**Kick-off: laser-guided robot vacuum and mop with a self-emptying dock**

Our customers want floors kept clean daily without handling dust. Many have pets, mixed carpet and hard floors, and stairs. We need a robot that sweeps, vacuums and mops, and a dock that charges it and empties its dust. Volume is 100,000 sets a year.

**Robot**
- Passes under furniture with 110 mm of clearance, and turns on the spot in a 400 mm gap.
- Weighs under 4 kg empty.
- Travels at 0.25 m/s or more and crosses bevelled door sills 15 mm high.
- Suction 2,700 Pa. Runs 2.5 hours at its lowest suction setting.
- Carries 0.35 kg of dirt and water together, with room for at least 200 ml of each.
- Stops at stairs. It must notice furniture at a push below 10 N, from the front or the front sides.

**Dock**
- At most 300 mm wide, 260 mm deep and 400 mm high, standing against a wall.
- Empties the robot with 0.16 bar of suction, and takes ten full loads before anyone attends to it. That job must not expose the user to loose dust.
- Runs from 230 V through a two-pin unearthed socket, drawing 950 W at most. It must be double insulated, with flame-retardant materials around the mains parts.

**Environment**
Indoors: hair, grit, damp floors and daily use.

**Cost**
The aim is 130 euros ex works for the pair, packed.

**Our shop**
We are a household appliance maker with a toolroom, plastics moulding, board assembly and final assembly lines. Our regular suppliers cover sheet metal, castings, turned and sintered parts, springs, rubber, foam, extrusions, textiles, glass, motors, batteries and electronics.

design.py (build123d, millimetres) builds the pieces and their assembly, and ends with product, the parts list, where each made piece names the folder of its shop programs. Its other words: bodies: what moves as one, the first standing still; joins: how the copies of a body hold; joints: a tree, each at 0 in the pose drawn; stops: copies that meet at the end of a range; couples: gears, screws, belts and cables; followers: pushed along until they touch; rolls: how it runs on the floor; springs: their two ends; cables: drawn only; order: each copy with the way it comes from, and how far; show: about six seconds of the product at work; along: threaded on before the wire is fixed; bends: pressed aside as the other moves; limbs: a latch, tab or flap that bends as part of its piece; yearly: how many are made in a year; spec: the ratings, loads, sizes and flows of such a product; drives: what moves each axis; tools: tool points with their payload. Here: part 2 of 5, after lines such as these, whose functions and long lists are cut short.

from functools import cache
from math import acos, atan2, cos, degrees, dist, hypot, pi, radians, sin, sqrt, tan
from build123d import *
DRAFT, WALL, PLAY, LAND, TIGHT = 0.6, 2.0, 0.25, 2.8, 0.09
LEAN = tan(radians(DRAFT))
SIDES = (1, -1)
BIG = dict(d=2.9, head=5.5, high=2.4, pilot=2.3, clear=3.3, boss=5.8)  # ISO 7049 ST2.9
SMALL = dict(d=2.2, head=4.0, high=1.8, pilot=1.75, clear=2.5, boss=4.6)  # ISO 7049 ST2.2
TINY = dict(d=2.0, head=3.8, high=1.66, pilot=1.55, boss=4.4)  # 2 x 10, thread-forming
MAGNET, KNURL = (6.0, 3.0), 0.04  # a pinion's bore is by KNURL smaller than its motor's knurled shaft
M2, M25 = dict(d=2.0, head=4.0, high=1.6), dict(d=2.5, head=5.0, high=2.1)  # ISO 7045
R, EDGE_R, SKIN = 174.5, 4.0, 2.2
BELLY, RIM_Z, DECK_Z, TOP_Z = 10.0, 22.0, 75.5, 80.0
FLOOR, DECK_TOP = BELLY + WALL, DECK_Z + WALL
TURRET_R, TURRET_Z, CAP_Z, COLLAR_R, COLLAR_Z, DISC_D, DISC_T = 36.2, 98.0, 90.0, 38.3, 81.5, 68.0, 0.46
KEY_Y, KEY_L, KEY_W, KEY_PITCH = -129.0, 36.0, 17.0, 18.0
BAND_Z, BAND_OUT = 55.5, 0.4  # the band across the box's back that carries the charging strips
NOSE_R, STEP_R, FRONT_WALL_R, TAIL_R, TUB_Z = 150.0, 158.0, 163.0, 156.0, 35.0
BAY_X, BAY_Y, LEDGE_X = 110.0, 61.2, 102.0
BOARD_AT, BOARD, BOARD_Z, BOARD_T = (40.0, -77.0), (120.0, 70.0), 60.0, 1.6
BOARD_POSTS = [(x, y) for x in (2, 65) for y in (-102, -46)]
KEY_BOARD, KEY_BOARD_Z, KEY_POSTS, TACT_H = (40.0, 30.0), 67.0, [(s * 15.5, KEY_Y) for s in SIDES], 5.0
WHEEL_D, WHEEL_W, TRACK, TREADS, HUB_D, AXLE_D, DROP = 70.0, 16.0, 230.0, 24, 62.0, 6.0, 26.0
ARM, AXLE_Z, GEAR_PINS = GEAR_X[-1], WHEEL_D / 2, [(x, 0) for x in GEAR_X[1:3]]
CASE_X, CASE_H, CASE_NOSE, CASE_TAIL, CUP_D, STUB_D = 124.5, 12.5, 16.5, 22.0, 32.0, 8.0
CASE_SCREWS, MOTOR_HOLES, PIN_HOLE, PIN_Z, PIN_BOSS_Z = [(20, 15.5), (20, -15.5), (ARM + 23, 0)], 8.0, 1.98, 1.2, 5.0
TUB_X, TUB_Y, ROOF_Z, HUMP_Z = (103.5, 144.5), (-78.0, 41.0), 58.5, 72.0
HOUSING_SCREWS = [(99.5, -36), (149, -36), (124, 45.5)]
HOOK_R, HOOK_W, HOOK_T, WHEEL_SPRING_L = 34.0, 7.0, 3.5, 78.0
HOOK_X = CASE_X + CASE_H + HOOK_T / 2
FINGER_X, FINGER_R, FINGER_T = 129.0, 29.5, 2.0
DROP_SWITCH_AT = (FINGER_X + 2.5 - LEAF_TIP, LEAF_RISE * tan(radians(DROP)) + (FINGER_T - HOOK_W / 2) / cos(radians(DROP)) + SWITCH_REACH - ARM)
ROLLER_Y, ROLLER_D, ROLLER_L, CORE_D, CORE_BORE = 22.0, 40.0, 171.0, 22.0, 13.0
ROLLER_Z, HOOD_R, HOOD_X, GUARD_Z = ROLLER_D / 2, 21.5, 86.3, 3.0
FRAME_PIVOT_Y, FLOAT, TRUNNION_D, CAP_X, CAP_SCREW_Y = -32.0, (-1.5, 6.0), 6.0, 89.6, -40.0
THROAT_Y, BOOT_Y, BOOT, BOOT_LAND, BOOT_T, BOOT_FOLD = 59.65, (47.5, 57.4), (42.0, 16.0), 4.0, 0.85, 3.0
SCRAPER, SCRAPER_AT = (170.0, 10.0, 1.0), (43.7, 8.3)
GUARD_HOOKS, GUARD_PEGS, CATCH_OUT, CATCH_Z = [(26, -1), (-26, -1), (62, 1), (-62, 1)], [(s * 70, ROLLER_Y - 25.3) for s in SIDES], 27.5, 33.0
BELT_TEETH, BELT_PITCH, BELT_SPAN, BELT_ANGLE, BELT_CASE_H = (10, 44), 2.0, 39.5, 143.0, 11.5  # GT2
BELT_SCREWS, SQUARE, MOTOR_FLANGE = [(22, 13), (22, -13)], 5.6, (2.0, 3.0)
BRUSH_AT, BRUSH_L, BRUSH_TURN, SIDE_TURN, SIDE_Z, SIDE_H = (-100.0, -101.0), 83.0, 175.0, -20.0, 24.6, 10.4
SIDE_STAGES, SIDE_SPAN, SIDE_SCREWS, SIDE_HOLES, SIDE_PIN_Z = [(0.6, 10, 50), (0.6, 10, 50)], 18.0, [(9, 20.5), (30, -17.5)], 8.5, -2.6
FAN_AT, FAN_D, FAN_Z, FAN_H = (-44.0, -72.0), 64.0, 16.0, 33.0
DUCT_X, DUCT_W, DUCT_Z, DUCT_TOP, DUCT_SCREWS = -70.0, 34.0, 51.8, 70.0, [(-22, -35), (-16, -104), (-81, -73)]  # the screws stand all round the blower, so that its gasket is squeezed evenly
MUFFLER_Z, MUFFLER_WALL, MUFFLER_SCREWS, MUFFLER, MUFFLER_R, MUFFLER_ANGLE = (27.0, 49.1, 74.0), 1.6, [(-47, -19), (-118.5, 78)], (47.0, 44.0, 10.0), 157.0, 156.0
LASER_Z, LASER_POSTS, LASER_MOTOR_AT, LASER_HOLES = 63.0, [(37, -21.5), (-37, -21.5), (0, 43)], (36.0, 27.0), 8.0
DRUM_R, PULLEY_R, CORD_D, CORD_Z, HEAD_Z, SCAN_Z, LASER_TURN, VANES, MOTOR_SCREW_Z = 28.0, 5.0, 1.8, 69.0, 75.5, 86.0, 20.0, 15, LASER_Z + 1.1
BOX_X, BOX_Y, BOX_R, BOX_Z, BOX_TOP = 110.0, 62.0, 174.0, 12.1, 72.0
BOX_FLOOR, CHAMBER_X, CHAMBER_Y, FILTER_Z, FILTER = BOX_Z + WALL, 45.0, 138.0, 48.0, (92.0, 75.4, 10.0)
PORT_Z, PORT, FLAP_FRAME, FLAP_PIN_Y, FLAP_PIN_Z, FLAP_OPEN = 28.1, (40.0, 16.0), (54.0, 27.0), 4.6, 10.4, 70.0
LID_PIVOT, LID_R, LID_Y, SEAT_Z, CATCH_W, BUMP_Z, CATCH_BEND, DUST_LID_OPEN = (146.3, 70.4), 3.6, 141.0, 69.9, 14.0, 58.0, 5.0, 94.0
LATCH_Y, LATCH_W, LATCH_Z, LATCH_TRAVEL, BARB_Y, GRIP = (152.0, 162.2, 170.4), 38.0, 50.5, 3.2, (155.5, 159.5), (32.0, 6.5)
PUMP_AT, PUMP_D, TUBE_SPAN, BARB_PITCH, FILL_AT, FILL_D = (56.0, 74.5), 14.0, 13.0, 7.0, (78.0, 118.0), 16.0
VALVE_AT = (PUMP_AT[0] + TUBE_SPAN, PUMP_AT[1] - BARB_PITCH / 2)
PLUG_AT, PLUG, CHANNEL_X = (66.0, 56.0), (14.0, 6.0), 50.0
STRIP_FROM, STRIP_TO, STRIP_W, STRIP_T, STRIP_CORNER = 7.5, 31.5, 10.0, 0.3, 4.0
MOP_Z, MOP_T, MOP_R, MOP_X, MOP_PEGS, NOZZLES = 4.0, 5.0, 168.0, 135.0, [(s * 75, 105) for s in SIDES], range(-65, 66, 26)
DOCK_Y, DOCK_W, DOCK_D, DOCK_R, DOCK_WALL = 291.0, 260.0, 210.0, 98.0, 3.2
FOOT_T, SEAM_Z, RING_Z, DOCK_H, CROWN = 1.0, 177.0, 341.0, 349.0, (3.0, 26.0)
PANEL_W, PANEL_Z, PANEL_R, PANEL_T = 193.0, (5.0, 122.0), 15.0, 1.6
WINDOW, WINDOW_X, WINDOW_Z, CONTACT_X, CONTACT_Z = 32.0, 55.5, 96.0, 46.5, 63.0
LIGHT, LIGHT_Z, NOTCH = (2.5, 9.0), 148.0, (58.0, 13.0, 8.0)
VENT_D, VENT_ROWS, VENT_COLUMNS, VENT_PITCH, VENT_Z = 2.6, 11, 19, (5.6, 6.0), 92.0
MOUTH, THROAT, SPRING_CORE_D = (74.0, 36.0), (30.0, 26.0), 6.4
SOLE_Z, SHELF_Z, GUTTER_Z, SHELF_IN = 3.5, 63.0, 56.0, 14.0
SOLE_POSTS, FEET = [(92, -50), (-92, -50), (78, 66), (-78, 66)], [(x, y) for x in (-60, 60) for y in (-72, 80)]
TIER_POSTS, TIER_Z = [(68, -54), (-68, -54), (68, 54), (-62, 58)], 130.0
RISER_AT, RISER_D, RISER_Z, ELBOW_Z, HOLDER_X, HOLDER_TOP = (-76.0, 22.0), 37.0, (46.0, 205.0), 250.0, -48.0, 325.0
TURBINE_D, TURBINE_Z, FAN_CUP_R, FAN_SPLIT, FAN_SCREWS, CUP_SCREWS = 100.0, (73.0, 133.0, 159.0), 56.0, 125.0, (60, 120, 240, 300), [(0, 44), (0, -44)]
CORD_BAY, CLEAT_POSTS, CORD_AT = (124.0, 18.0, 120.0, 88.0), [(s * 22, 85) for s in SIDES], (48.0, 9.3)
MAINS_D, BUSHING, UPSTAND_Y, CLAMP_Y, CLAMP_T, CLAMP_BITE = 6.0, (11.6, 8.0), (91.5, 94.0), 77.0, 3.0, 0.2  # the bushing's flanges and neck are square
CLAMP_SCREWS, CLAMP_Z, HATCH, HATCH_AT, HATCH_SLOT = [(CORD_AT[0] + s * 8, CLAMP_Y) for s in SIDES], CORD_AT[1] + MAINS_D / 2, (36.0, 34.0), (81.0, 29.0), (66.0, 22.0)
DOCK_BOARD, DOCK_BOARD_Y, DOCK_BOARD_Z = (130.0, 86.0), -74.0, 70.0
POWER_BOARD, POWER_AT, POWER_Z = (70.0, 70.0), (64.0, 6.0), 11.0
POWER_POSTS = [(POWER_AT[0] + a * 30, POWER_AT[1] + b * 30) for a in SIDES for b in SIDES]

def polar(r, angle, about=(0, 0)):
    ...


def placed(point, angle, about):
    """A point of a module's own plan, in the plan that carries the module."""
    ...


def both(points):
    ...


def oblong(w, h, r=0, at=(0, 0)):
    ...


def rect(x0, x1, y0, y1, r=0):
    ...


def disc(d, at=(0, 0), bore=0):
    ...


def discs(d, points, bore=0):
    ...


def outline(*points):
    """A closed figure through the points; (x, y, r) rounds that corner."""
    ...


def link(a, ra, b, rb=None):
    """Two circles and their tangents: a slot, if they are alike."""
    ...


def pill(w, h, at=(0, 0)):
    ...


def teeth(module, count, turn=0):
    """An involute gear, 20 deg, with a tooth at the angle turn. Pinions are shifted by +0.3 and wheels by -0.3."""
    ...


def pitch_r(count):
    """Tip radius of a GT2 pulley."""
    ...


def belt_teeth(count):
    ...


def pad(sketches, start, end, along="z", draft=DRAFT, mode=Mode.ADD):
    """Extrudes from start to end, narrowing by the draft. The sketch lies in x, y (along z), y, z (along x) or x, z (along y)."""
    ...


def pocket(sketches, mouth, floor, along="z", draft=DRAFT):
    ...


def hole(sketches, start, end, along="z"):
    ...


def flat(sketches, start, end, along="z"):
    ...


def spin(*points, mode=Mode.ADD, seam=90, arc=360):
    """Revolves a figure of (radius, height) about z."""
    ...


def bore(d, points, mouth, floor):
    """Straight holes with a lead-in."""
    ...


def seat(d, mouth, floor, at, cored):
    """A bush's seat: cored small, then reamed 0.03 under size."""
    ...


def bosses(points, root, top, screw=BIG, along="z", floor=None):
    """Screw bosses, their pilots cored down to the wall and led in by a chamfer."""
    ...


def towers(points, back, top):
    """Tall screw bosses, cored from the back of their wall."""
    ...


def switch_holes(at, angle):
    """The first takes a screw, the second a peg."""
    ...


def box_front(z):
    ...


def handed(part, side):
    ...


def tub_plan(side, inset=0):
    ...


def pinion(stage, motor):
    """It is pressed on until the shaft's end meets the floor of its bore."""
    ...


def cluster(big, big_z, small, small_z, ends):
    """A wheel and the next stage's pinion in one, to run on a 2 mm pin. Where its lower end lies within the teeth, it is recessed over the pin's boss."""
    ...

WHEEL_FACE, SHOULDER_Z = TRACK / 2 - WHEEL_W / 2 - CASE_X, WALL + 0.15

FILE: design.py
def make_wheel():
    a, b, r = WHEEL_FACE, WHEEL_FACE + WHEEL_W, HUB_D / 2
    with BuildPart() as p:
        # The inner lip overlaps the bearing's boss as a labyrinth against hair
        spin((AXLE_D / 2 - 0.04, a + 1.6), (4.8, a + 1.6), (4.9, a), (r, a), (r - 0.17, b), (r - 1.9, b), (r - 2.1, a + WALL), (9.8, a + WALL), (9.6, b - 2), (8.2, b - 2), (8, a + 3.4),
             (5.4, a + 3.4), (5.3, -8.2), (AXLE_D / 2 - 0.04, -8.2))
        pad([Rot(0, 0, k * 60) * rect(9, r - 1.5, -0.65, 0.65) for k in range(6)], a + WALL, b - 5)
    return p.part


def make_tyre():
    a, b, r = WHEEL_FACE, WHEEL_FACE + WHEEL_W, HUB_D / 2
    with BuildPart() as p:
        spin((r - 0.1, a), (WHEEL_D / 2 - 0.17, a, 1), (WHEEL_D / 2, (a + b) / 2), (WHEEL_D / 2 - 0.17, b, 1), (r - 0.27, b), seam=4)
        for face, turn in ((a, 0.25), (b, 0.75)):
            pocket([Rot(0, 0, 360 * (k + turn) / TREADS) * rect(WHEEL_D / 2 - 1.5, WHEEL_D / 2 + 1, -1.1, 1.1) for k in range(TREADS)], face, (a + b) / 2 + (face - (a + b) / 2) / 16, draft=1)
    return p.part


SPRING_END_Y = -ARM + HOOK_W / 2 + WHEEL_SPRING_L


def make_wheel_housing(side=1):
    roof = ROOF_Z + WALL
    hump = lambda k: rect(TUB_X[0] + 0.3 + k, CASE_X + WALL + 0.5 - k, -WHEEL_D / 2 + 5 + k, WHEEL_D / 2 - 5 - k, 4.2 - k)
    swing = (roof - AXLE_Z) * tan(radians(DROP)) + HOOK_W / 2 / cos(radians(DROP))
    with BuildPart() as p:
        pad(tub_plan(1), TUB_Z, roof)
        pad(hump(0), roof, HUMP_Z + WALL)
        pocket(tub_plan(1, WALL), TUB_Z, ROOF_Z)
        pocket(hump(WALL), ROOF_Z, HUMP_Z)
        flat([link(at, 3.6, ((at[0] * 2 + CASE_X) / 3, at[1] * 0.8)) - tub_plan(1, 1) for at in HOUSING_SCREWS], TUB_Z, TUB_Z + WALL)
        hole(discs(BIG["clear"], HOUSING_SCREWS), TUB_Z, TUB_Z + WALL)
        hole(disc(CUP_D + 2 * PLAY, (-ARM, AXLE_Z)), TUB_X[0] - 1, TUB_X[0] + 3, "x")
        hole(disc(STUB_D + PLAY, (-ARM, AXLE_Z)), TUB_X[1] - 3, TUB_X[1] + 1, "x")
        # The ends of this slot stop the arm; its branch lets the arm's finger through
        branch = rect(FINGER_X - 0.6, HOOK_X - 2.2, -ARM - HOOK_W / 2 - 0.5, -ARM - HOOK_W / 2 + FINGER_T + 0.5)
        hole(rect(HOOK_X - 2.6, HOOK_X + 2.6, -ARM - HOOK_W / 2, -ARM + swing) + branch, ROOF_Z, roof)
        # The spring's hook drops into the notch of a braced post
        braces = [rect(HOOK_X + s * 2.4, HOOK_X + s * 4, SPRING_END_Y + 1, SPRING_END_Y + 9) for s in SIDES]
        pad(rect(HOOK_X - 4, HOOK_X + 4, SPRING_END_Y - 0.12, SPRING_END_Y + 2.4) + braces, roof, AXLE_Z + HOOK_R + 4.5)
        pocket(oblong(1.7, 8, 0, (HOOK_X, SPRING_END_Y)), AXLE_Z + HOOK_R + 4.5, AXLE_Z + HOOK_R + 1.5)
        screw_at, peg_at = switch_holes(DROP_SWITCH_AT, 90)
        pad(disc(TINY["boss"], screw_at), ROOF_Z, ROOF_Z - 3)
        hole(disc(TINY["pilot"], screw_at), ROOF_Z - 3, roof)
        flat(disc(2, peg_at), roof, roof + 3)
    return handed(p.part, side)


def make_left_wheel_housing():
    return make_wheel_housing(1)


def make_right_wheel_housing():
    return make_wheel_housing(-1)


# ======== Roller module
ROLLER_AT = (ROLLER_Y, ROLLER_Z)
BEARING_X = -ROLLER_L / 2 - 0.8  # inner face of the 684 at the free end


def throat_plan(grow):
    end, half = ROLLER_Y + HOOD_R + WALL + 0.1, BOOT[0] / 2 + 1.5 * grow
    side = [(38 + grow, ROLLER_Y), (38 + grow, ROLLER_Y + 11 + grow / 2), (half + 1, end + grow / 2)]
    return outline(*side, *[(-x, y) for x, y in reversed(side)])


def boot_plan(grow=0):
    return oblong(BOOT[0] + 2 * grow, BOOT[1] + 2 * grow, 2 + grow, (0, PORT_Z))


def hood_half(way):
    """The frame (way 1) or the guard (way -1): half a tube round the roller, its flange and end wall. The frame has the throat, the guard the scraper's land."""
    tube, (y, z), roof = disc(2 * (HOOD_R + WALL), ROLLER_AT), SCRAPER_AT, PORT_Z + BOOT[1] / 2
    land = outline((y - z + GUARD_Z, GUARD_Z), SCRAPER_AT, (y + 1.1, z + 7), (ROLLER_Y, GUARD_Z))
    flat(tube & rect(-50, 90, ROLLER_Z, ROLLER_Z + 30) if way > 0 else (tube + land) & rect(-50, 90, ROLLER_Z, GUARD_Z), -HOOD_X - 5, HOOD_X, "x")
    pad(rect(-HOOD_X - 3.9, HOOD_X + (1 if way > 0 else -0.1), ROLLER_Y - 30, ROLLER_Y + 30), ROLLER_Z, ROLLER_Z + way * 25, mode=Mode.INTERSECT, draft=0.8)
    clear = BOOT[0] / 2 + BOOT_LAND + 3.5
    flange = rect(-HOOD_X - 4, HOOD_X, ROLLER_Y - CATCH_OUT, ROLLER_Y + CATCH_OUT) - rect(-clear, clear, ROLLER_Y + HOOD_R + WALL - 0.1, 60)
    flat(flange, ROLLER_Z, ROLLER_Z + way * WALL)
    if way > 0:
        pad(throat_plan(WALL), ROLLER_Z, roof + WALL)
    with BuildPart(mode=Mode.PRIVATE) as room:
        flat(disc(2 * HOOD_R, ROLLER_AT), -HOOD_X - 1, HOOD_X + 1, "x")
        pad(rect(-HOOD_X - 0.3, HOOD_X + 2, ROLLER_Y - 30, ROLLER_Y + 30), ROLLER_Z, ROLLER_Z + way * 25, mode=Mode.INTERSECT)
    add(room.part, mode=Mode.SUBTRACT)
    if way > 0:
        pocket(throat_plan(0), ROLLER_Z, roof)
    hole(disc(9, ROLLER_AT), BEARING_X + 1, BEARING_X - 5, "x")


def hook_y(way, out):
    return ROLLER_Y + way * (CATCH_OUT + out)


def make_roller_frame():
    with BuildPart() as p:
        hood_half(1)
        # The throat ends in a plate, to which the boot is bonded
        plate = rect(-BOOT[0] / 2 - BOOT_LAND - 0.5, BOOT[0] / 2 + BOOT_LAND + 0.5, ROLLER_Y + HOOD_R + WALL + 0.1, BOOT_Y[0] + 0.1)
        for s in SIDES:
            pad(plate, ROLLER_Z, PORT_Z + s * (BOOT[1] / 2 + BOOT_LAND))
        hole(boot_plan(), BOOT_Y[0] - 2.5, BOOT_Y[0] + 1, "y")
        pad([rect(x - 7, x + 7, hook_y(w, -1.8), hook_y(w, 0)) for x, w in GUARD_HOOKS], ROLLER_Z + WALL, CATCH_Z)
        hole(discs(2.2, GUARD_PEGS), ROLLER_Z, ROLLER_Z + WALL)
        for s in SIDES:
            arm = rect(s * (HOOD_X - 3.6), s * (HOOD_X - 0.1), FRAME_PIVOT_Y - 11, ROLLER_Y - CATCH_OUT - 1)
            pad(arm + rect(s * (HOOD_X - 3.6), s * (HOOD_X - 0.1), FRAME_PIVOT_Y, ROLLER_Y - HOOD_R - 1.2), ROLLER_Z, ROLLER_Z + 4)
            pad(arm, ROLLER_Z, ROLLER_Z - 4)
            flat(disc(TRUNNION_D, (FRAME_PIVOT_Y, ROLLER_Z)), s * (HOOD_X - 1), s * (CAP_X + 2), "x")
    return p.part


def make_roller_guard():
    with BuildPart() as p:
        hood_half(-1)
        flat(rect(BEARING_X - 4.2, BEARING_X - 6, ROLLER_Y - 6, ROLLER_Y + 6) + rect(BEARING_X - 3, BEARING_X - 5, ROLLER_Y + 4.6, ROLLER_Y + 6)
             + rect(BEARING_X - 3, BEARING_X - 5, ROLLER_Y - 4.6, ROLLER_Y - 6), ROLLER_Z - 3, ROLLER_Z)
        pad(discs(2.1, GUARD_PEGS), ROLLER_Z, ROLLER_Z + WALL, draft=5)
        for x, w in GUARD_HOOKS:
            flat(rect(x - 7, x + 7, hook_y(w, -1), hook_y(w, 1.6)), ROLLER_Z - WALL, ROLLER_Z)
            hole(rect(x - 4.2, x + 4.2, hook_y(w, -1.2), hook_y(w, 0.27)), ROLLER_Z - WALL, ROLLER_Z)
            # The barb's back slopes by 45 deg: it holds guard and roller, and a hand's pull frees them
            barb = [(0.27, ROLLER_Z), (1.6, ROLLER_Z), (1.42, CATCH_Z + 3.4), (0.5, CATCH_Z + 3.4), (-0.7, CATCH_Z + 0.9), (-0.7, CATCH_Z + 0.6), (0.12, CATCH_Z - 0.22)]
            with BuildPart():
                flat(outline(*[(hook_y(w, out), z) for out, z in barb]), x - 4.2, x + 4.2, "x")
                pad(oblong(8, 12, 0, (x, hook_y(w, 0))), ROLLER_Z, CATCH_Z + 3.4, draft=1, mode=Mode.INTERSECT)
    return p.part


def make_scraper_lip():
    """It reaches from the guard to the floor behind the roller, so that grit is thrown up the throat."""
    with BuildPart() as p:
        flat(rect(-SCRAPER[0] / 2, SCRAPER[0] / 2, -SCRAPER[1], 0), 0, SCRAPER[2])
    return p.part


def boot_folds():
    """Places along the boot, and how far its inside stands out there."""
    front, back = BOOT_Y[0] + 1, BOOT_Y[1] - 1
    return [(front + (back - front) * k / 4, BOOT_FOLD * (k % 2)) for k in range(5)]


def make_throat_boot():
    """Two folds of 30 Shore A between the floating frame and the chassis: nothing rubs as the frame rises, and they help it down again."""
    with BuildPart() as p:
        for grow, mode in ((1.8 * BOOT_T, Mode.ADD), (0, Mode.SUBTRACT)):
            loft([Plane.XZ.offset(-y) * boot_plan(out + grow) for y, out in boot_folds()], ruled=True, mode=mode)
        for y, way in zip(BOOT_Y, SIDES):
            flat(boot_plan(BOOT_LAND) - boot_plan(), y - way * 0.2 * (way > 0), y + way, "y")
    return p.part


def make_pivot_cap():
    with BuildPart() as p:
        flat(rect(-3, 3, CAP_SCREW_Y - 3.2, FRAME_PIVOT_Y + 5.5), ROLLER_Z, ROLLER_Z + WALL)
        flat(disc(TRUNNION_D + 4, (FRAME_PIVOT_Y, ROLLER_Z)) & rect(-60, 0, ROLLER_Z, 40), -3, 3, "x")
        hole(disc(TRUNNION_D + PLAY, (FRAME_PIVOT_Y, ROLLER_Z)), -3, 3, "x")
        hole(disc(SMALL["clear"], (0, CAP_SCREW_Y)), ROLLER_Z, ROLLER_Z + WALL)
    return p.part


def belt_plan(inset=0):
    """The belt case's own x runs from the roller to its motor, and its z outward."""
    return link((0, 0), 17.3 - inset, (BELT_SPAN, 0), 15.3 - inset)


def make_belt_case(cored=False):
    motor = (BELT_SPAN, 0)
    with BuildPart() as p:
        pad(belt_plan(), 0, BELT_CASE_H)
        flat(disc(2 * (HOOD_R + WALL)) & Rot(0, 0, -BELT_ANGLE) * rect(-30, 30, 0, 30), 0, WALL)
        flat(disc(2 * HOOD_R - PLAY, bore=2 * HOOD_R - 2.6) & Rot(0, 0, -BELT_ANGLE) * rect(-30, 30, 2, 30), 0, -1.5)  # the tongue that centres it in the frame
        pocket(belt_plan(1.7), BELT_CASE_H, WALL)
        pad(disc(15.6), WALL, 7)
        bosses(BELT_SCREWS, WALL, BELT_CASE_H, SMALL)
        seat(12, 7, 0, (0, 0), cored)
        hole([disc(10.1, motor), *discs(2.8, [(BELT_SPAN, s * MOTOR_HOLES) for s in SIDES])], 0, 7)
    return p.part


def make_belt_cover():
    with BuildPart() as p:
        flat(belt_plan(0.12), BELT_CASE_H, BELT_CASE_H + WALL)
        pad(disc(12, bore=9), BELT_CASE_H, 10.85)
        hole(discs(SMALL["clear"], BELT_SCREWS), BELT_CASE_H, BELT_CASE_H + WALL)
    return p.part


def make_roller_pulley():
    with BuildPart() as p:
        flat(belt_teeth(BELT_TEETH[1]), 2.6, 9.4)
        flat(disc(2 * pitch_r(BELT_TEETH[1]) + 1.8), 9.4, 10.6)
        pocket(disc(22.4), 2.6, 8.6)
        flat(disc(11), 7.15, 9)
        pad(disc(7.93), 8, -0.3)
        pad(oblong(SQUARE, SQUARE, 0.8), -0.3, -5.3, draft=3)  # tapered, so that the roller tilts out
        pocket(disc(4.6), 10.6, 1.5)
        pocket(disc(2.4), 1.5, -3.6)
    return p.part


def make_motor_pulley():
    """Its flange is on the motor's side and the roller pulley's on the cover's, so that the belt slides on over its nose."""
    tip, end = pitch_r(BELT_TEETH[0]), MOTORS["roller"][4]
    with BuildPart() as p:
        flat(belt_teeth(BELT_TEETH[0]), MOTOR_FLANGE[1], end + 1)
        spin((0, 0), (5, 0), (5, end - 2.4), (tip - 0.8, end + 1), (0, end + 1), mode=Mode.INTERSECT, seam=0)
        flat(disc(8.4), *MOTOR_FLANGE)
        bore(MOTORS["roller"][3] - KNURL, [(0, 0)], MOTOR_FLANGE[0], end)
    return p.part


def make_roller_belt():
    a, b = pitch_r(BELT_TEETH[1]), pitch_r(BELT_TEETH[0])
    with BuildPart() as p:
        flat(link((0, 0), a + 0.8, (BELT_SPAN, 0), b + 0.8) - link((0, 0), a, (BELT_SPAN, 0), b), 3.2, 9.2)
    return p.part


CORE_L, GROOVE_R, BLADE_T, SPINE_W = ROLLER_L - 2 * WALL, 8.2, 1.5, 3.0


def core_bore(grow=0):
    """Two flats carry the torque."""
    return disc(CORE_BORE + grow) & oblong(CORE_BORE - 2 + grow, 30)


def core_section():
    grooves = [Rot(0, 0, a) * rect(GROOVE_R, 15, -w / 2 - 0.05, w / 2 + 0.05) for a, w in ((0, SPINE_W), (90, BLADE_T), (180, SPINE_W), (270, BLADE_T))]
    return (disc(CORE_D) - grooves - core_bore()).face()


def make_roller_core():
    with BuildPart() as p:
        flat(core_section(), -CORE_L / 2, CORE_L / 2)
    return p.part


def roller_cap():
    flat(disc(26), 0, WALL)
    flat(core_bore(0.06), 0, -8)


def make_drive_cap():
    with BuildPart() as p:
        roller_cap()
        pocket(oblong(SQUARE + 0.3, SQUARE + 0.3, 0.8), WALL, -4.5, draft=1)
        pocket(disc(7), -8, -6.2)
    return p.part


def make_bearing_cap():
    with BuildPart() as p:
        roller_cap()
        flat(disc(5.4), WALL, WALL + 0.8)
        flat(disc(4.04), WALL, WALL + 4.8)
        pocket(disc(7.5), -8, 0)
    return p.part


def make_roller_blade():
    with BuildPart() as p:
        flat(rect(GROOVE_R, ROLLER_D / 2 - 1, -CORE_L / 2 + 0.5, CORE_L / 2 - 0.5), 0, BLADE_T)
    return p.part


def make_bristle_strip():
    """Nylon tufts on a spine; they lean one way in the middle and the other way at the ends, and so form a chevron."""
    with BuildPart() as p:
        flat(rect(GROOVE_R, CORE_D / 2 + 1.6, -SPINE_W / 2, SPINE_W / 2), -CORE_L / 2 + 0.5, CORE_L / 2 - 0.5)
        for k in range(-10, 11):
            lean = 3 * abs(k) - 15
            tuft = outline((CORE_D / 2 + 1, -1), (CORE_D / 2 + 1, 1), polar(ROLLER_D / 2, lean + 4), polar(ROLLER_D / 2, lean - 4))
            flat(tuft, k * 7.8 - 2, k * 7.8 + 2)
    return p.part


def seal(outer, inner):
    """Foam of 4, squeezed to 2.8."""
    with BuildPart() as p:
        flat(oblong(*outer, 3) - oblong(*inner, 1.5), 0, 4)
    return p.part


THROAT_SEAL, DUCT_SEAL, OUTLET_SEAL = ((54.0, 30.0), (PORT[0] + 2, 18.0)), ((DUCT_W + 6, 23.0), (DUCT_W - 4, 14.0)), ((24.0, 23.5), (17.0, 17.5))


def make_throat_seal():
    return seal(*THROAT_SEAL)


def make_duct_seal():
    return seal(*DUCT_SEAL)


# ======== Side brush. The gearbox's own z starts at its underside, and its x runs from the brush to the cluster gear
def side_plan(inset=0):
    return link((0, 0), 18.2 - inset, (SIDE_SPAN, 0))


def make_side_case():
    with BuildPart() as p:
        pad(side_plan() + discs(7, SIDE_SCREWS), SIDE_H, 0)
        pocket(side_plan(1.8), SIDE_H, WALL)
        pad(disc(9.5), 0, BELLY + 0.3 - SIDE_Z)
        pocket([disc(6.42), *discs(BIG["clear"] + 0.1, SIDE_SCREWS)], SIDE_H, BELLY - SIDE_Z)
        pad(disc(5, (SIDE_SPAN, 0)), 0, SIDE_PIN_Z - 1.4)
        bore(PIN_HOLE, [(SIDE_SPAN, 0)], WALL, SIDE_PIN_Z)
    return p.part


def make_side_cover():
    with BuildPart() as p:
        flat(side_plan() + discs(7, SIDE_SCREWS), SIDE_H, SIDE_H + WALL)
        pad((side_plan(1.9) - side_plan(2.9)) & rect(-30, 0, -30, 30), SIDE_H, SIDE_H - 1.2, draft=8)  # with the pin, this lip centres it on the case
        bore(2.05, [(SIDE_SPAN, 0)], SIDE_H, SIDE_PIN_Z + 14.1)
        hole([disc(6.5), *discs(BIG["clear"], SIDE_SCREWS), *discs(2.3, [(0, s * SIDE_HOLES) for s in SIDES])], SIDE_H, SIDE_H + WALL)
    return p.part


def make_side_pinion():
    return pinion(SIDE_STAGES[0], "side")


def make_side_cluster():
    return cluster(SIDE_STAGES[0], (6.4, 9.6), SIDE_STAGES[1], (2.4, 6.4), (WALL + 0.15, SIDE_H - 0.55))  # it rests on its lower end; the upper has room for the gate


HUB_Z, HUB_SQUARE, HUB_R, TUFT_R = (2.8, 9.2), 4.4, 18.0, 4.5

def make_side_spindle():
    module, _, count = SIDE_STAGES[1]
    with BuildPart() as p:
        flat(teeth(module, count, 180 / count), 2.5, 5.4)
        flat(disc(9), WALL + 0.1, 2.5)
        pad(disc(6.05), 2.5, HUB_Z[1] - SIDE_Z)
        flat(oblong(HUB_SQUARE, HUB_SQUARE, 0.8), HUB_Z[1] - SIDE_Z, HUB_Z[1] - 2.8 - SIDE_Z)
        pocket(disc(2.8), 5.4, -10)
        hole(disc(SMALL["pilot"]), HUB_Z[1] - 2.8 - SIDE_Z, -11.2)
    return p.part


def make_brush_hub():
    low, high = HUB_Z
    with BuildPart() as p:
        pad(disc(20) + [Rot(0, 0, a) * rect(0, HUB_R, -3.4, 3.4, 1) for a in (0, 120, 240)], high, high - 4.2)
        pad(disc(9), high - 4.2, low)
        hole([Rot(0, 0, a) * rect(TUFT_R - 0.1, HUB_R + 1, -1.8, 1.8) for a in (0, 120, 240)], high, high - 2.6)
        hole(Rot(0, 0, SIDE_TURN - BRUSH_TURN) * oblong(HUB_SQUARE + 0.15, HUB_SQUARE + 0.15, 0.8), high, high - 2.8)
        pocket(disc(4.8), low, low + 2)
        hole(disc(SMALL["clear"]), low, high)
    return p.part


def make_side_tuft():
    """A bundle of nylon bristles that fans out and droops to the floor."""
    root = HUB_Z[1] - 2.6
    with BuildPart() as p:
        flat(outline((TUFT_R, -1.75), (24, -1.75), (60, -2.6), (BRUSH_L, -5.5), (BRUSH_L, 5.5), (60, 2.6), (24, 1.75), (TUFT_R, 1.75)), 0, 10)  # as one body
        pad(outline((0, root), (24, root), (BRUSH_L, 0), (BRUSH_L + 1, 0), (BRUSH_L + 1, 1.4), (24, root + 2.2), (0, root + 2.2)), -8, 8, "y", 0, Mode.INTERSECT)
    return p.part


def washer(outer, bore, thick):
    with BuildPart() as p:
        flat(disc(outer, bore=bore), 0, thick)
    return p.part


FELT, FAN_GASKET, FAN_SEAT = (13.0, 5.7, 1.0), (44.0, 28.0, 4.0), (44.4, 36.0, FAN_Z - FLOOR)


def make_felt_washer():
    return washer(*FELT)


# ======== The fan's ducts
def make_fan_gasket():
    return washer(*FAN_GASKET)


def make_fan_seat():
    return washer(*FAN_SEAT)


OUTLET_Z = (DUCT_Z + WALL + DUCT_TOP) / 2
DUCT_END = box_front(OUTLET_Z) - 2.8


def duct_plan(inset=0):
    half, knee = DUCT_W / 2 - inset, (DUCT_X, -28)
    return rect(DUCT_X - half, DUCT_X + half, knee[1], DUCT_END + inset) + link(knee, half, FAN_AT, half + 2)


def make_fan_duct():
    with BuildPart() as p:
        pad(duct_plan(), DUCT_Z, DUCT_TOP)
        flat([disc(FAN_GASKET[0] + 4, FAN_AT) + [link(at, 4, FAN_AT, 10) for at in DUCT_SCREWS]], DUCT_Z, DUCT_Z + WALL)
        pad(rect(DUCT_X - DUCT_W / 2 - 3, DUCT_X + DUCT_W / 2 + 3, DUCT_END - WALL, DUCT_END), DUCT_Z, DUCT_TOP)
        pocket(duct_plan(WALL), DUCT_TOP, DUCT_Z + WALL)
        hole([disc(FAN_GASKET[1], FAN_AT), *discs(BIG["clear"], DUCT_SCREWS)], DUCT_Z, DUCT_Z + WALL)
    return p.part


def make_duct_lid():
    with BuildPart() as p:
        flat(duct_plan(), DUCT_TOP, DUCT_TOP + WALL)
        flat((duct_plan(WALL + 0.2) - duct_plan(WALL + 1.4)) & rect(-200, 0, -200, DUCT_END - 4), DUCT_TOP - 1.5, DUCT_TOP)
    return p.part


BLOWER_MOUTH = (FAN_AT[0] - FAN_D / 2 + 10, FAN_AT[1] + FAN_D / 2 + 3, FAN_Z + 21.3)
EXHAUST_START, EXHAUST_X = BLOWER_MOUTH[1] + 2.8, (0.4 - TUB_X[0], -HOOD_X - 4.7)


def exhaust_plan(inset=0):
    """From the blower's mouth, between the roller and the right wheel and round the wheel's housing, to the slots of the shell."""
    (outer, inner), x, bay, half = EXHAUST_X, BLOWER_MOUTH[0], BAY_Y - 3.3, MUFFLER[0] / 2 + MUFFLER_WALL
    mouth = [placed((r, s * half), MUFFLER_ANGLE, (0, 0)) for r, s in ((MUFFLER_R - 1, -1), (R + 9, -1), (R + 9, 1), (MUFFLER_R - 1, 1))]
    with BuildSketch(mode=Mode.PRIVATE) as s:
        add(outline((x + 13, EXHAUST_START), (x + 13, -9, 12), (inner, -9, 4), (inner, bay, 12), (-BAY_X - 3.1, bay), *mouth, (-128, 49.6), (-122.6, 49.6), (-113.3, TUB_Y[1] + 0.5),
                    (outer, TUB_Y[1] + 0.5, 3), (outer, -30, 10), (x - 14, -30), (x - 14, EXHAUST_START)))
        if inset:
            offset(amount=-inset, kind=Kind.INTERSECTION)
        Circle(R - 3.2 + 2 * inset, mode=Mode.INTERSECT)
    return s.face()


def make_exhaust_duct():
    low, split, _ = MUFFLER_Z
    with BuildPart() as p:
        pad(exhaust_plan(), split, low)
        flat([link(at, 4, (at[0] - 9, at[1] - 4)) - exhaust_plan(1) for at in MUFFLER_SCREWS], split - WALL, split)
        pocket(exhaust_plan(MUFFLER_WALL), split, low + MUFFLER_WALL)
        pocket(oblong(OUTLET_SEAL[1][0], 6, 0, (BLOWER_MOUTH[0], EXHAUST_START)), split, low + MUFFLER_WALL)
        hole(discs(BIG["clear"], MUFFLER_SCREWS), split - WALL, split)
    return p.part


def make_exhaust_hood():
    """Flat where it passes under the fan's duct, and from there on as high as the slots."""
    _, split, top = MUFFLER_Z
    beyond = lambda inset: rect(-200, EXHAUST_X[1] - 0.1 - inset, -99, 199)
    with BuildPart() as p:
        flat(exhaust_plan(), split, split + MUFFLER_WALL)
        pad(exhaust_plan() & beyond(0), split + MUFFLER_WALL, top)
        pocket(exhaust_plan(MUFFLER_WALL) & beyond(MUFFLER_WALL), split, top - MUFFLER_WALL)
        flat(oblong(OUTLET_SEAL[1][0] - 0.3, MUFFLER_WALL, 0, (BLOWER_MOUTH[0], EXHAUST_START + MUFFLER_WALL / 2)), split - 2.8, split)  # the tongue that locates it in the duct's inlet
        pad((exhaust_plan(MUFFLER_WALL + 0.1) - exhaust_plan(MUFFLER_WALL + 1.2)) & rect(EXHAUST_X[1] + 2, 0, EXHAUST_START + 4, 0), split, split - 1.5, draft=8)  # and two lips within its walls
    return p.part


def make_outlet_seal():
    return seal(*OUTLET_SEAL)


def make_muffler():
    """Open-cell foam, through which the air leaves."""
    return block(*MUFFLER)


# ======== Laser turret, inside
PULLEY_W, ANGLE_SENSOR_AT, LASER_BEARING_Z = 5.4, (-24.0, 0.0), LASER_Z + 3  # a 6805, 25 x 37 x 7
LASER_MOTOR_SCREWS = [polar(s * LASER_HOLES, degrees(atan2(*LASER_MOTOR_AT[::-1])) + 90, LASER_MOTOR_AT) for s in SIDES]


def make_laser_base():
    top = LASER_Z + WALL
    with BuildPart() as p:
        pad(disc(66) + link((0, 0), 20, LASER_MOTOR_AT, 13.5) + [link((0, 0), 14, at, 5) for at in LASER_POSTS], LASER_Z, top, draft=2)
        pad(disc(28.2), top, LASER_BEARING_Z, draft=5)
        flat(disc(24.9), LASER_BEARING_Z, LASER_BEARING_Z + LAND)
        pad(disc(24.9), LASER_BEARING_Z + LAND, LASER_BEARING_Z + 6.8, draft=1)
        chamfer(p.edges().group_by(Axis.Z)[-1], 0.4)
        pad(disc(21.04), top, LASER_BEARING_Z + 7, draft=-1, mode=Mode.SUBTRACT)
        pad(discs(9.5, LASER_POSTS), top, DECK_Z - WALL, draft=1)
        pocket(discs(6.55, LASER_POSTS), DECK_Z - WALL, top, draft=1)
        hole([disc(12), disc(6.6, LASER_MOTOR_AT), oblong(5.1, 4.1, 0, ANGLE_SENSOR_AT), *discs(BIG["clear"], LASER_POSTS), *discs(2.3, LASER_MOTOR_SCREWS)], LASER_Z, top)
        hole(discs(M2["head"] + 0.4, LASER_MOTOR_SCREWS), top, MOTOR_SCREW_Z)  # the heads lie below the pulley
    return p.part


FINDER_SCREWS, FINDER_Z, COIL_LEAD_Y = [(s * 15, 12) for s in SIDES], HEAD_Z + 5, 6.6


def make_laser_rotor():
    low, under = LASER_BEARING_Z, HEAD_Z - WALL
    with BuildPart() as p:
        spin((3.15, low + 1), (4.89, low + 1), (5, under), (17.1, under), (17.2, low + 7), (18.55, low + 7), (18.55, low + 7 - LAND), (18.63, low + 0.4), (18.9, low), (20.4, low), (20.55, under),
             (DRUM_R - 1.95, under), (DRUM_R - 1.8, low), (DRUM_R + 1.8, low), (DRUM_R + 1.75, CORD_Z - 1.8), (DRUM_R + 0.015, CORD_Z - 1), (DRUM_R - 0.09, HEAD_Z - 0.5),
             (DRUM_R - 0.5, HEAD_Z), (3, HEAD_Z), seam=12)
        # Vanes that the angle sensor counts. The first is left out: that gap marks the head's zero
        pad([Rot(0, 0, 360 * k / VANES) * rect(20, DRUM_R - 1.2, -0.6, 0.6) for k in range(1, VANES)], under, low + 0.5)
        bosses(FINDER_SCREWS, HEAD_Z, FINDER_Z, SMALL, floor=HEAD_Z - 1)
        hole(pill(4, 2, (0, COIL_LEAD_Y)), under, HEAD_Z)
    return p.part


LENSES = [(-12.0, 6.0), (11.0, 8.0)]  # place and diameter of the laser's and the camera's lens


def make_laser_hood():
    low, top, r = CORD_Z + 1.4, TURRET_Z - 4, DRUM_R + 2
    with BuildPart() as p:
        spin((DRUM_R + 0.06, low), (r + 0.2, low), (r - 0.05, top, 2), (0, top), (0, top - 1.6), (DRUM_R - 0.9, top - 1.6), (DRUM_R - 0.7, HEAD_Z), (DRUM_R - 0.02, HEAD_Z))
        hole([disc(d + 1, (x, SCAN_Z)) for x, d in LENSES], -32, -20, "y")
    return p.part


def make_laser_pulley():
    half, bore_r = PULLEY_W / 2, 1 - KNURL / 2
    with BuildPart() as p:
        spin((bore_r, 0.3 - half), (bore_r + 0.3, -half), (PULLEY_R + 1.2, -half), (PULLEY_R + 1.2, -1.7), (PULLEY_R, -0.8), (PULLEY_R, 0.8), (PULLEY_R + 1.2, 1.7), (PULLEY_R + 1.2, half), (bore_r, half), seam=0)
        pocket(disc(7.4, bore=4.4), half, -1.3)
    return p.part


def make_laser_belt():
    with BuildPart() as p:
        path = link((0, 0), DRUM_R + CORD_D / 2, LASER_MOTOR_AT, PULLEY_R + CORD_D / 2).outer_wire()
        sweep(Plane(path @ 0, z_dir=path % 0) * disc(CORD_D), path)
    return p.part


# ======== Dust and water box
TUNNEL, TUNNEL_Y, LATCH_SPRING_AT = (FLAP_FRAME[0] + 1, FLAP_FRAME[1] + 1), CHAMBER_Y + 2.6, (0, sum(LATCH_Y[:2]) / 2)
TUNNEL_TOP = PORT_Z + TUNNEL[1] / 2 + WALL
TUBE_Z, BARB_Z, SADDLE_Y = 69.5, BOX_FLOOR + 34, PUMP_AT[1] + (BARB_PITCH + TUBE_SPAN) / 2
LEDGE_Z, HINGE_Y, MOP_SOCKET_Z = SEAT_Z - 1.6, LID_PIVOT[0] - 3, BOX_Z + 3
LID_STOPS, LID_STOP_Y, STOP_WEB_Z = (-15, 0, 15), LID_PIVOT[0] - LID_R * sin(radians(DUST_LID_OPEN - 90)) - 0.05, 57.0


def box_plan(inset=0):
    return rect(-BOX_X - 0.3 + inset, BOX_X + 0.3 - inset, BOX_Y + inset, 200, 3.5 - inset) & disc(2 * (BOX_R - inset))


def box_body(inset):
    with BuildPart(mode=Mode.PRIVATE) as under:
        spin((0, BOX_Z + inset), (159 - inset / 4, BOX_Z + inset), (176, RIM_Z + 1 + 1.15 * inset), (176, 80), (0, 80), seam=-90)
        pad(rect(-39 + inset, 39 - inset, 100, 180), RIM_Z + 6, BOX_Z + inset)
    with BuildPart(mode=Mode.PRIVATE) as p:
        pad(box_plan(inset), BOX_TOP, BOX_Z + inset)
        add(under.part, mode=Mode.INTERSECT)
    return p.part


def box_wire_holes():
    return [(s * BOX_R * sin(radians(STRIP_FROM + 2)), CONTACT_Z) for s in SIDES]


def make_box():
    x, y = CHAMBER_X, CHAMBER_Y
    pocket_x, pocket_y = VALVE_AT[0] + 9, SADDLE_Y - 1.3
    with BuildPart() as p:
        add(box_body(0))
        pad(rect(-BOX_X - 0.3, BOX_X + 0.3, 120, 200) & disc(2 * (BOX_R + BAND_OUT)), BOX_TOP, BAND_Z)
        with BuildPart(mode=Mode.SUBTRACT):
            add(box_body(WALL))
            # Walls of the dust chamber, and the tank's, which leave the pump's pocket and the leads' channel dry; the rear port's tunnel; the latch's guide
            chamber = rect(-x - 2.6, x + 2.6, 50, 180) - rect(-x, x, 40, y) - rect(-x, x, TUNNEL_Y, 190) - rect(0, 60, LID_PIVOT[0] + 5, 190)
            tank = rect(CHANNEL_X, CHANNEL_X + 2.4, pocket_y, 180) + rect(CHANNEL_X, pocket_x + 2.6, pocket_y, pocket_y + 2.6) + rect(pocket_x, pocket_x + 2.6, 50, pocket_y + 2.6)
            pocket([chamber, tank], BOX_FLOOR - 0.1, BOX_TOP)
            pocket(rect(-TUNNEL[0] / 2 - WALL, TUNNEL[0] / 2 + WALL, y + 1.3, 180), BOX_FLOOR - 0.1, TUNNEL_TOP)
            half = LATCH_W / 2 + 0.1
            pocket(rect(-half - 1.8, half + 1.8, LATCH_Y[0] - 1.9, 180) - rect(-half, half, LATCH_Y[0] - 0.1, 190), TUNNEL_TOP, BOX_TOP)
            pocket([rect(s * (x - 3.5), s * (x + 1), at - 0.9, at + 0.9) for s in SIDES for at in (82, 120)], BOX_FLOOR - 0.1, FILTER_Z)
        pad(disc(4.4, LATCH_SPRING_AT), TUNNEL_TOP, TUNNEL_TOP + 4)
        pad(discs(12.6, MOP_PEGS), BOX_FLOOR, MOP_SOCKET_Z + MAGNET[1] + WALL)
        pocket(discs(9.1, MOP_PEGS), BOX_Z, MOP_SOCKET_Z, draft=3)
        hole(discs(MAGNET[0] + 0.15, MOP_PEGS), MOP_SOCKET_Z, MOP_SOCKET_Z + MAGNET[1])
        flat([disc(PUMP_D + 2.8, PUMP_AT, PUMP_D - TIGHT), disc(7, VALVE_AT)], BOX_FLOOR, BOX_FLOOR + 3)
        hole(disc(4 - TIGHT, VALVE_AT), BOX_Z, BOX_FLOOR + 3)
        # Openings: inlet, outlet and plug in front; port and contact leads behind
        pocket([oblong(*PORT, 2, (0, PORT_Z)), oblong(*DUCT_SEAL[1], 2, (DUCT_X, OUTLET_Z))], BOX_Y - 1, BOX_Y + 4, "y")
        hole(oblong(*PLUG, 0, PLUG_AT), BOX_Y - 1, BOX_Y + 4, "y")
        pocket(oblong(*TUNNEL, 2, (0, PORT_Z)), BOX_R, TUNNEL_Y, "y")
        hole(oblong(*PORT, 2, (0, PORT_Z)), y - 1, TUNNEL_Y, "y")
        hole(discs(3, box_wire_holes()), BOX_R - 8, BOX_R + 1, "y")
        # The seat of the lid's gasket, and the barb that its catch snaps over
        hole(rect(-x - 3, x + 3, 50, HINGE_Y), SEAT_Z, BOX_TOP)
        hole(rect(-x - 3, -x - 0.6, BOX_Y + WALL + 0.06, LID_Y - 0.44), LEDGE_Z, BOX_TOP)
        flat(outline((BOX_Y + 1, BUMP_Z), (BOX_Y - 1.2, BUMP_Z), (BOX_Y - 1.2, BUMP_Z + 0.7), (BOX_Y + 0.15, BUMP_Z + 3.4), (BOX_Y + 1, BUMP_Z + 3.4)), -2.7, 2.7, "x")
        # Ribs that the open lid's curl meets, so that a push on the lid doesn't load its trunnions; the lead passes over their webs
        for end, top in ((LID_STOP_Y, LID_PIVOT[1] - 1.7), (LATCH_Y[0] - 1, STOP_WEB_Z)):
            pad([rect(at - 0.6, at + 0.6, y + 1.5, end) for at in LID_STOPS], top, TUNNEL_TOP - 0.5, draft=-DRAFT)
        # Notches: clean air, the lid's trunnions, the latch's grip, and the saddle that pinches round the suction tube
        pocket(rect(-x - 4, -x + 0.2, 70, 126), BOX_TOP, FILTER_Z + FILTER[2])
        for s in SIDES:
            pocket(rect(s * (x - 0.2), s * (x + 4), LID_PIVOT[0] - 1.65, LID_PIVOT[0] + 1.65), BOX_TOP, LID_PIVOT[1] - 1.6)
        pocket(rect(-GRIP[0] / 2 - 0.6, GRIP[0] / 2 + 0.6, LATCH_Y[2] - 1, 180), BOX_TOP, LATCH_Z - LATCH_TRAVEL)
        hole(rect(PUMP_AT[0] - 3, PUMP_AT[0] + 3, TUBE_Z, BOX_TOP) + disc(3.6, (PUMP_AT[0], TUBE_Z)), SADDLE_Y - 2, SADDLE_Y + 2, "y")
    return p.part


PLUG_Z = BOX_TOP + WALL - 1.1


def plug_plan(grow=0):
    return disc(FILL_D + 5 + 2 * grow) + pill(8 + 2 * grow, 22 + 2 * grow, (0, 8))


def make_tank_cover():
    x = CHAMBER_X
    with BuildPart() as p:
        flat(box_plan() - rect(-x - 3, x + 3, 50, HINGE_Y) - rect(-x - 0.3, x + 0.3, 50, LID_PIVOT[0] + LID_R + 0.3), BOX_TOP, BOX_TOP + WALL)
        flat([rect(s * (BOX_X - 3.4), s * (BOX_X - 2), 70, 125) for s in SIDES] + [Pos(*FILL_AT) * plug_plan(1.9)], BOX_TOP - 1.8, BOX_TOP)
        hole(Pos(*FILL_AT) * (plug_plan(0.3) + pill(8.6, 22, (0, 12))), PLUG_Z, BOX_TOP + WALL)
        hole([disc(FILL_D, FILL_AT), rect(-7.3, 7.3, BARB_Y[0] - PLAY, BARB_Y[1] + PLAY)], BOX_TOP - 2, BOX_TOP + WALL)
        # A ledge carries the gasket over the clean air's notch
        flat(outline((-x - 4.6, BOX_TOP), (-x - 4.55, LEDGE_Z), (-x - 0.65, LEDGE_Z), (-x - 0.65, SEAT_Z), (-x - 2.97, SEAT_Z), (-x - 3, BOX_TOP)), BOX_Y + WALL + 0.12, HINGE_Y - 0.06, "y")
        hole(rect(-x - 2.1, -x, LID_Y - 0.5, HINGE_Y), LEDGE_Z, SEAT_Z)
        flat(rect(PUMP_AT[0] - 2.95, PUMP_AT[0] + 2.95, TUBE_Z, BOX_TOP) - disc(3.6, (PUMP_AT[0], TUBE_Z)), SADDLE_Y - 0.8, SADDLE_Y + 0.8, "y")
        pad(disc(3.2, (PUMP_AT[0] - 4.6, PUMP_AT[1])), BOX_TOP, BARB_Z + 0.1)  # it holds the pump down
    return p.part


def make_dust_lid():
    y, z = LID_PIVOT
    with BuildPart() as p:
        flat(rect(-CHAMBER_X, CHAMBER_X, LID_Y, y) + rect(-CHAMBER_X - 2.6, CHAMBER_X + 2.6, BOX_Y, LID_Y) + rect(-CATCH_W / 2, CATCH_W / 2, BOX_Y - 1.7, BOX_Y), BOX_TOP, z + LID_R)
        pad(rect(-CATCH_W / 2, CATCH_W / 2, BOX_Y - 1.7, BOX_Y - 0.25), BOX_TOP, BUMP_Z - 3.5)
        hole(rect(-3, 3, BUMP_Z - 0.1, BUMP_Z + 4), BOX_Y - 2, BOX_Y, "y")
        hole(outline((BOX_Y - 1, BUMP_Z - 3.5), (BOX_Y, BUMP_Z - 3.5), (BOX_Y, BUMP_Z - 1.5)), -CATCH_W, CATCH_W, "x")  # lead-in, and room for a fingernail
        flat(disc(2 * LID_R, LID_PIVOT, 2 * (BOX_TOP - z)) & rect(y, y + 9, z, z + 9), -CHAMBER_X, CHAMBER_X, "x")
        for s in SIDES:
            flat(disc(2 * LID_R, LID_PIVOT) + rect(y - LID_R, y, z, BOX_TOP), s * (CHAMBER_X - 2), s * CHAMBER_X, "x")
            flat(disc(3, LID_PIVOT), s * CHAMBER_X, s * (CHAMBER_X + 2), "x")
        pad([oblong(1.4, 16, 0, (s * (CHAMBER_X - 2.5), 100)) for s in SIDES], BOX_TOP, FILTER_Z + FILTER[2] - 0.5)  # they press the filter on its ledges
    return p.part


def make_dust_gasket():
    with BuildPart() as p:
        flat(rect(-CHAMBER_X - 2.5, CHAMBER_X + 2.5, BOX_Y, LID_Y, 1) - rect(-CHAMBER_X + 1.5, CHAMBER_X - 1.5, BOX_Y + 4, LID_Y - 4, 1), 0, 3)
    return p.part


def make_fill_plug():
    top, r = PLUG_Z, FILL_D / 2
    with BuildPart() as p:
        spin((0, top), (r + 0.25, top), (r + 0.25, top - 4), (r - 0.6, top - 5.5), (r - 2, top - 5.5), (r - 2, top - 0.6), (0, top - 0.6))
        flat(plug_plan(), top, top + 1.1)
        hole(disc(1.4), top - 1, top + 2)  # vent
    return p.part


FLAP_PIN = (FLAP_PIN_Y, FLAP_PIN_Z)


def make_flap_frame():
    top, passage = FLAP_FRAME[1] / 2, oblong(PORT[0] - 2.4, PORT[1] - 2.4, 1)
    with BuildPart() as p:
        flat(oblong(*FLAP_FRAME, 2) - passage, 0, WALL, "y")
        flat(oblong(PORT[0] - 0.4, PORT[1] - 0.4, 2) - passage, 0, -1.5, "y")  # the tongue that centres it in the port
        pad([rect(s * 22.4, s * 25.2, FLAP_PIN_Z - 2.8, top - 0.2) for s in SIDES], WALL, FLAP_PIN_Y + 2.6, "y")
        pad([oblong(1.2, 2.4, 0, (s * 2.3, FLAP_PIN_Z)) for s in SIDES], WALL, FLAP_PIN_Y - 1.1, "y")  # they keep the spring in the middle
        hole(disc(2 - TIGHT, FLAP_PIN), -26, 26, "x")
    return p.part


def make_flap():
    reach = FLAP_FRAME[1] / 2 - FLAP_PIN_Z
    heel = polar(reach, 90 + degrees(acos(sqrt(1 - ((FLAP_PIN_Y - WALL) / reach) ** 2))) - FLAP_OPEN, FLAP_PIN)
    with BuildPart() as p:
        flat(rect(-22.1, 22.1, -PORT[1] / 2 - 2, PORT[1] / 2 + 0.6, 1), WALL, WALL + 1.4, "y")
        # Knuckles; their heels meet the frame when the flap is fully open
        knuckle = disc(4.8, FLAP_PIN) + outline(heel, polar(2.3, 40, FLAP_PIN), polar(2.3, 115, FLAP_PIN)) + rect(WALL + 0.3, FLAP_PIN_Y, FLAP_PIN_Z - 2.4, FLAP_PIN_Z - 1)
        for s in SIDES:
            flat(knuckle, s * 16, s * 22.1, "x")
        hole(disc(2.2, FLAP_PIN), -23, 23, "x")
    return p.part


FLAP_PRELOAD, LEG_BITE = 30, 0.2  # the spring is wound up by so many degrees when the flap is shut, and its legs press on frame and flap
FLAP_LEGS = [(-1.2, WALL + 0.15 - LEG_BITE, FLAP_FRAME[1] / 2 - 0.4), (1.2, WALL + 1.55 - LEG_BITE, -2.0)]


def make_flap_spring():
    with BuildPart() as p:
        flat(disc(3, FLAP_PIN, 2.4), -1.5, 1.5, "x")
        for (x, y, z), turn in zip(FLAP_LEGS, (70, -12)):
            root = Vector(x, *polar(1.35, turn, FLAP_PIN))
            add(Solid.make_cylinder(0.14, (Vector(x, y, z) - root).length, Plane(root, z_dir=Vector(x, y, z) - root)))
    return p.part


def make_box_latch():
    """Two fingertips go into its pocket, press it down, and draw the box out by its lip."""
    half, top, (front, back, end), (width, lip) = LATCH_W / 2, DECK_TOP - 0.3, LATCH_Y, GRIP
    with BuildPart() as p:
        pad(rect(-half, half, front, end, 1), LATCH_Z, BOX_TOP)
        pocket(rect(-half + 1.7, half - 1.7, front + 1.7, back - 1.7, 1), LATCH_Z, BOX_TOP - WALL)
        pocket(rect(-half + 1.9, half - 1.9, back - 0.2, 180), BOX_TOP, LATCH_Z + WALL)
        flat(outline((BARB_Y[0], BOX_TOP), (BARB_Y[1], BOX_TOP), (BARB_Y[1], top), (BARB_Y[1] - 0.6, top), (BARB_Y[0], BOX_TOP + WALL + 0.2)), -7, 7, "x")
        grip = rect(-width / 2, width / 2, end - 1, 180) & disc(2 * (BOX_R + BAND_OUT))
        flat(grip, LATCH_Z, LATCH_Z + WALL)
        pad(grip - disc(2 * (BOX_R + BAND_OUT - 2.2)), LATCH_Z + WALL, LATCH_Z + lip)
        pad(disc(4, LATCH_SPRING_AT), BOX_TOP - WALL, BOX_TOP - 7)
    return p.part


STRIP_R = BOX_R + BAND_OUT - LEAN * (BOX_TOP - CONTACT_Z - STRIP_W / 2)


def make_charging_strip():
    with BuildPart() as p:
        spin((STRIP_R, 0), (STRIP_R + STRIP_T, 0), (STRIP_R + STRIP_T, STRIP_W), (STRIP_R, STRIP_W), seam=0, arc=STRIP_TO - STRIP_FROM)
        fillet(p.edges().sort_by(SortBy.LENGTH)[:4], STRIP_CORNER)
    return p.part


def mop_plan(inset=0):
    return rect(-MOP_X + inset, MOP_X - inset, BOX_Y + 1 + inset, 200, 6) & disc(2 * (MOP_R - inset))


def make_mop_holder():
    top, row = MOP_Z + WALL, VALVE_AT[1]
    with BuildPart() as p:
        flat(mop_plan(), MOP_Z, top)
        pad(pill(158, 9.4, (0, row)) - pill(155, 6.4, (0, row)), top, BOX_Z)  # the level pipe, closed by the box's floor
        hole(discs(1.4, [(x, row) for x in NOZZLES]), MOP_Z, top)
        pad([rect(x - 0.7, x + 0.7, 80, 150) for x in (-45, 0, 45)], top, BOX_Z)
        pad(discs(9, MOP_PEGS), top, MOP_SOCKET_Z - 0.1, draft=1.5)
        chamfer(p.edges().group_by(Axis.Z)[-1], 0.4)
        hole(discs(MAGNET[0] + 0.15, MOP_PEGS), MOP_SOCKET_Z, MOP_SOCKET_Z - MAGNET[1])
        pocket(discs(5.4, MOP_PEGS), MOP_Z, MOP_SOCKET_Z - MAGNET[1] - WALL)
    return p.part


def make_mop_cloth():
    """Drawn free. The robot's weight presses its pile down to the height of the holder."""
    with BuildPart() as p:
        flat(mop_plan(), 0, MOP_T)
    return p.part


# ======== Boards, each about its own middle
def local(points, about):
    return [(x - about[0], y - about[1]) for x, y in points]


BOARDS = {"main": (BOARD, local(BOARD_POSTS, BOARD_AT), 3.2), "key": (KEY_BOARD, local(KEY_POSTS, (0, KEY_Y)), 2.7),
          "dock": (DOCK_BOARD, [], 0), "power": (POWER_BOARD, local(POWER_POSTS, POWER_AT), 3.2)}


def bare_board(size, holes, d):
    with BuildPart() as p:
        flat(oblong(*size), 0, BOARD_T)
        if holes:
            hole(discs(d, holes), 0, BOARD_T)
    return p.part


def make_main_board():
    return bare_board(*BOARDS["main"])


def make_key_board():
    return bare_board(*BOARDS["key"])


def make_dock_board():
    return bare_board(*BOARDS["dock"])


def make_power_board():
    return bare_board(*BOARDS["power"])


# ======== Dock: shells, lid and front. Its own origin is on the floor under its middle
FRONT_Y, BACK_Y = -DOCK_D / 2, DOCK_D / 2


def dock_plan(inset=0):
    return oblong(DOCK_W - 2 * inset, DOCK_D - 2 * inset, DOCK_R - inset)


def tier_inset(z):
    """Both tiers narrow away from their seam."""
    return LEAN * abs(z - SEAM_Z)  # the mould's draft


def lower_body(inset=0):
    with BuildPart(mode=Mode.PRIVATE) as p:
        pad(dock_plan(inset), SEAM_Z, FOOT_T)
    return p.part


def panel_plan(grow=0):
    return rect(-PANEL_W / 2 - grow, PANEL_W / 2 + grow, PANEL_Z[0] - grow, PANEL_Z[1] + grow, PANEL_R + grow)


def window_plan(at, grow=0):
    return oblong(WINDOW + 2 * grow, WINDOW + 2 * grow, 7 + grow, at)


def funnel_gap():
    return rect(-MOUTH[0] / 2 - 1.2, MOUTH[0] / 2 + 1.2, -20, PORT_Z + MOUTH[1] / 2 + 1.2, 13)


def side_x(y):
    return DOCK_W / 2 - DOCK_R + sqrt(DOCK_R ** 2 - max(abs(y) - DOCK_D / 2 + DOCK_R, 0) ** 2)


def vent_holes():
    """Staggered: every second column has one hole less."""
    return [((i - (VENT_COLUMNS - 1) / 2) * VENT_PITCH[0], VENT_Z + (k - (rows - 1) / 2) * VENT_PITCH[1]) for i in range(VENT_COLUMNS) for rows in [VENT_ROWS - i % 2] for k in range(rows)]


WINDOWS, CONTACTS = both([(WINDOW_X, WINDOW_Z)]), both([(CONTACT_X, CONTACT_Z)])


def make_lower_tier():
    bay_w, bay_low, bay_high, bay_y = CORD_BAY
    with BuildPart() as p:
        add(lower_body())
        chamfer(p.edges().group_by(Axis.Z)[-1], 0.4)
        pad(dock_plan(1.8), SEAM_Z, SEAM_Z + 3, draft=0)
        with BuildPart(mode=Mode.SUBTRACT):  # the rooms above and below the shelf
            pad(dock_plan(DOCK_WALL - 3 * LEAN), SEAM_Z + 3, GUTTER_Z)
            pocket(dock_plan(SHELF_IN), GUTTER_Z, SHELF_Z)
            pad(dock_plan(tier_inset(FOOT_T) + 3), FOOT_T, GUTTER_Z - 2.4)
            pad(dock_plan(SHELF_IN + 2.4), GUTTER_Z - 2.4, SHELF_Z - 2.4)
            back = rect(-bay_w / 2 - 2.8, bay_w / 2 + 2.8, bay_y - 3, 120)
            pocket(back, SHELF_Z - 1, bay_high + 2.5)
            pocket(back, SHELF_Z - 1, bay_low - 2.5)
        # The cord's bay
        pocket(rect(-bay_w / 2, bay_w / 2, bay_low, bay_high, 4), BACK_Y + 1, bay_y, "y")
        bosses(CLEAT_POSTS, bay_y, bay_y + 9, along="y")
        pocket(oblong(BUSHING[1] + 1.4, 12, 0, (CORD_AT[0], BACK_Y - 3.5)), FOOT_T, CORD_AT[1] + BUSHING[1] / 2 + 0.5)  # the notch that comes down over the wired cord
        # Posts, board guides and passages of the shelf
        towers(SOLE_POSTS, SHELF_Z, SOLE_Z + 3)
        towers(TIER_POSTS, SHELF_Z - 2.4, TIER_Z)
        bosses(CUP_SCREWS, SHELF_Z - 2.4, SHELF_Z - 10, floor=SHELF_Z)
        for s in SIDES:
            x = s * DOCK_BOARD[0] / 2
            pad(rect(x - s * 2.5, x + s * 2.3, DOCK_BOARD_Y - BOARD_T - 2.2, DOCK_BOARD_Y + 2.2), SHELF_Z, DOCK_BOARD_Z + 12)
            pad(rect(x - s * 4, x + s * 0.1, DOCK_BOARD_Y - BOARD_T - 0.08, DOCK_BOARD_Y + 0.08), DOCK_BOARD_Z, DOCK_BOARD_Z + 12, draft=-DRAFT, mode=Mode.SUBTRACT)
        hole([disc(RISER_D + 0.6, RISER_AT), pill(20, 9, (48, -64)), oblong(*HATCH, 4, HATCH_AT)], SHELF_Z - 2.4, SHELF_Z)
        # Front: the panel's recess and the openings behind it, and the light slit
        with BuildPart(mode=Mode.SUBTRACT):
            flat(panel_plan(PLAY), FRONT_Y - 1, -60, "y")
            add(lower_body(PANEL_T), mode=Mode.SUBTRACT)
        hole([window_plan(at, 2.2) for at in WINDOWS], FRONT_Y, -86, "y")
        hole([pill(7.4, 12.4, at) for at in CONTACTS] + [pill(*LIGHT, (0, LIGHT_Z)), funnel_gap()], FRONT_Y - 1, FRONT_Y + 9, "y")
        add([Solid.make_cylinder(VENT_D / 2, 10, Plane((s * (side_x(y) - 8), y, z), z_dir=(s, 0, 0))) for s in SIDES for y, z in vent_holes()], mode=Mode.SUBTRACT)
    return p.part
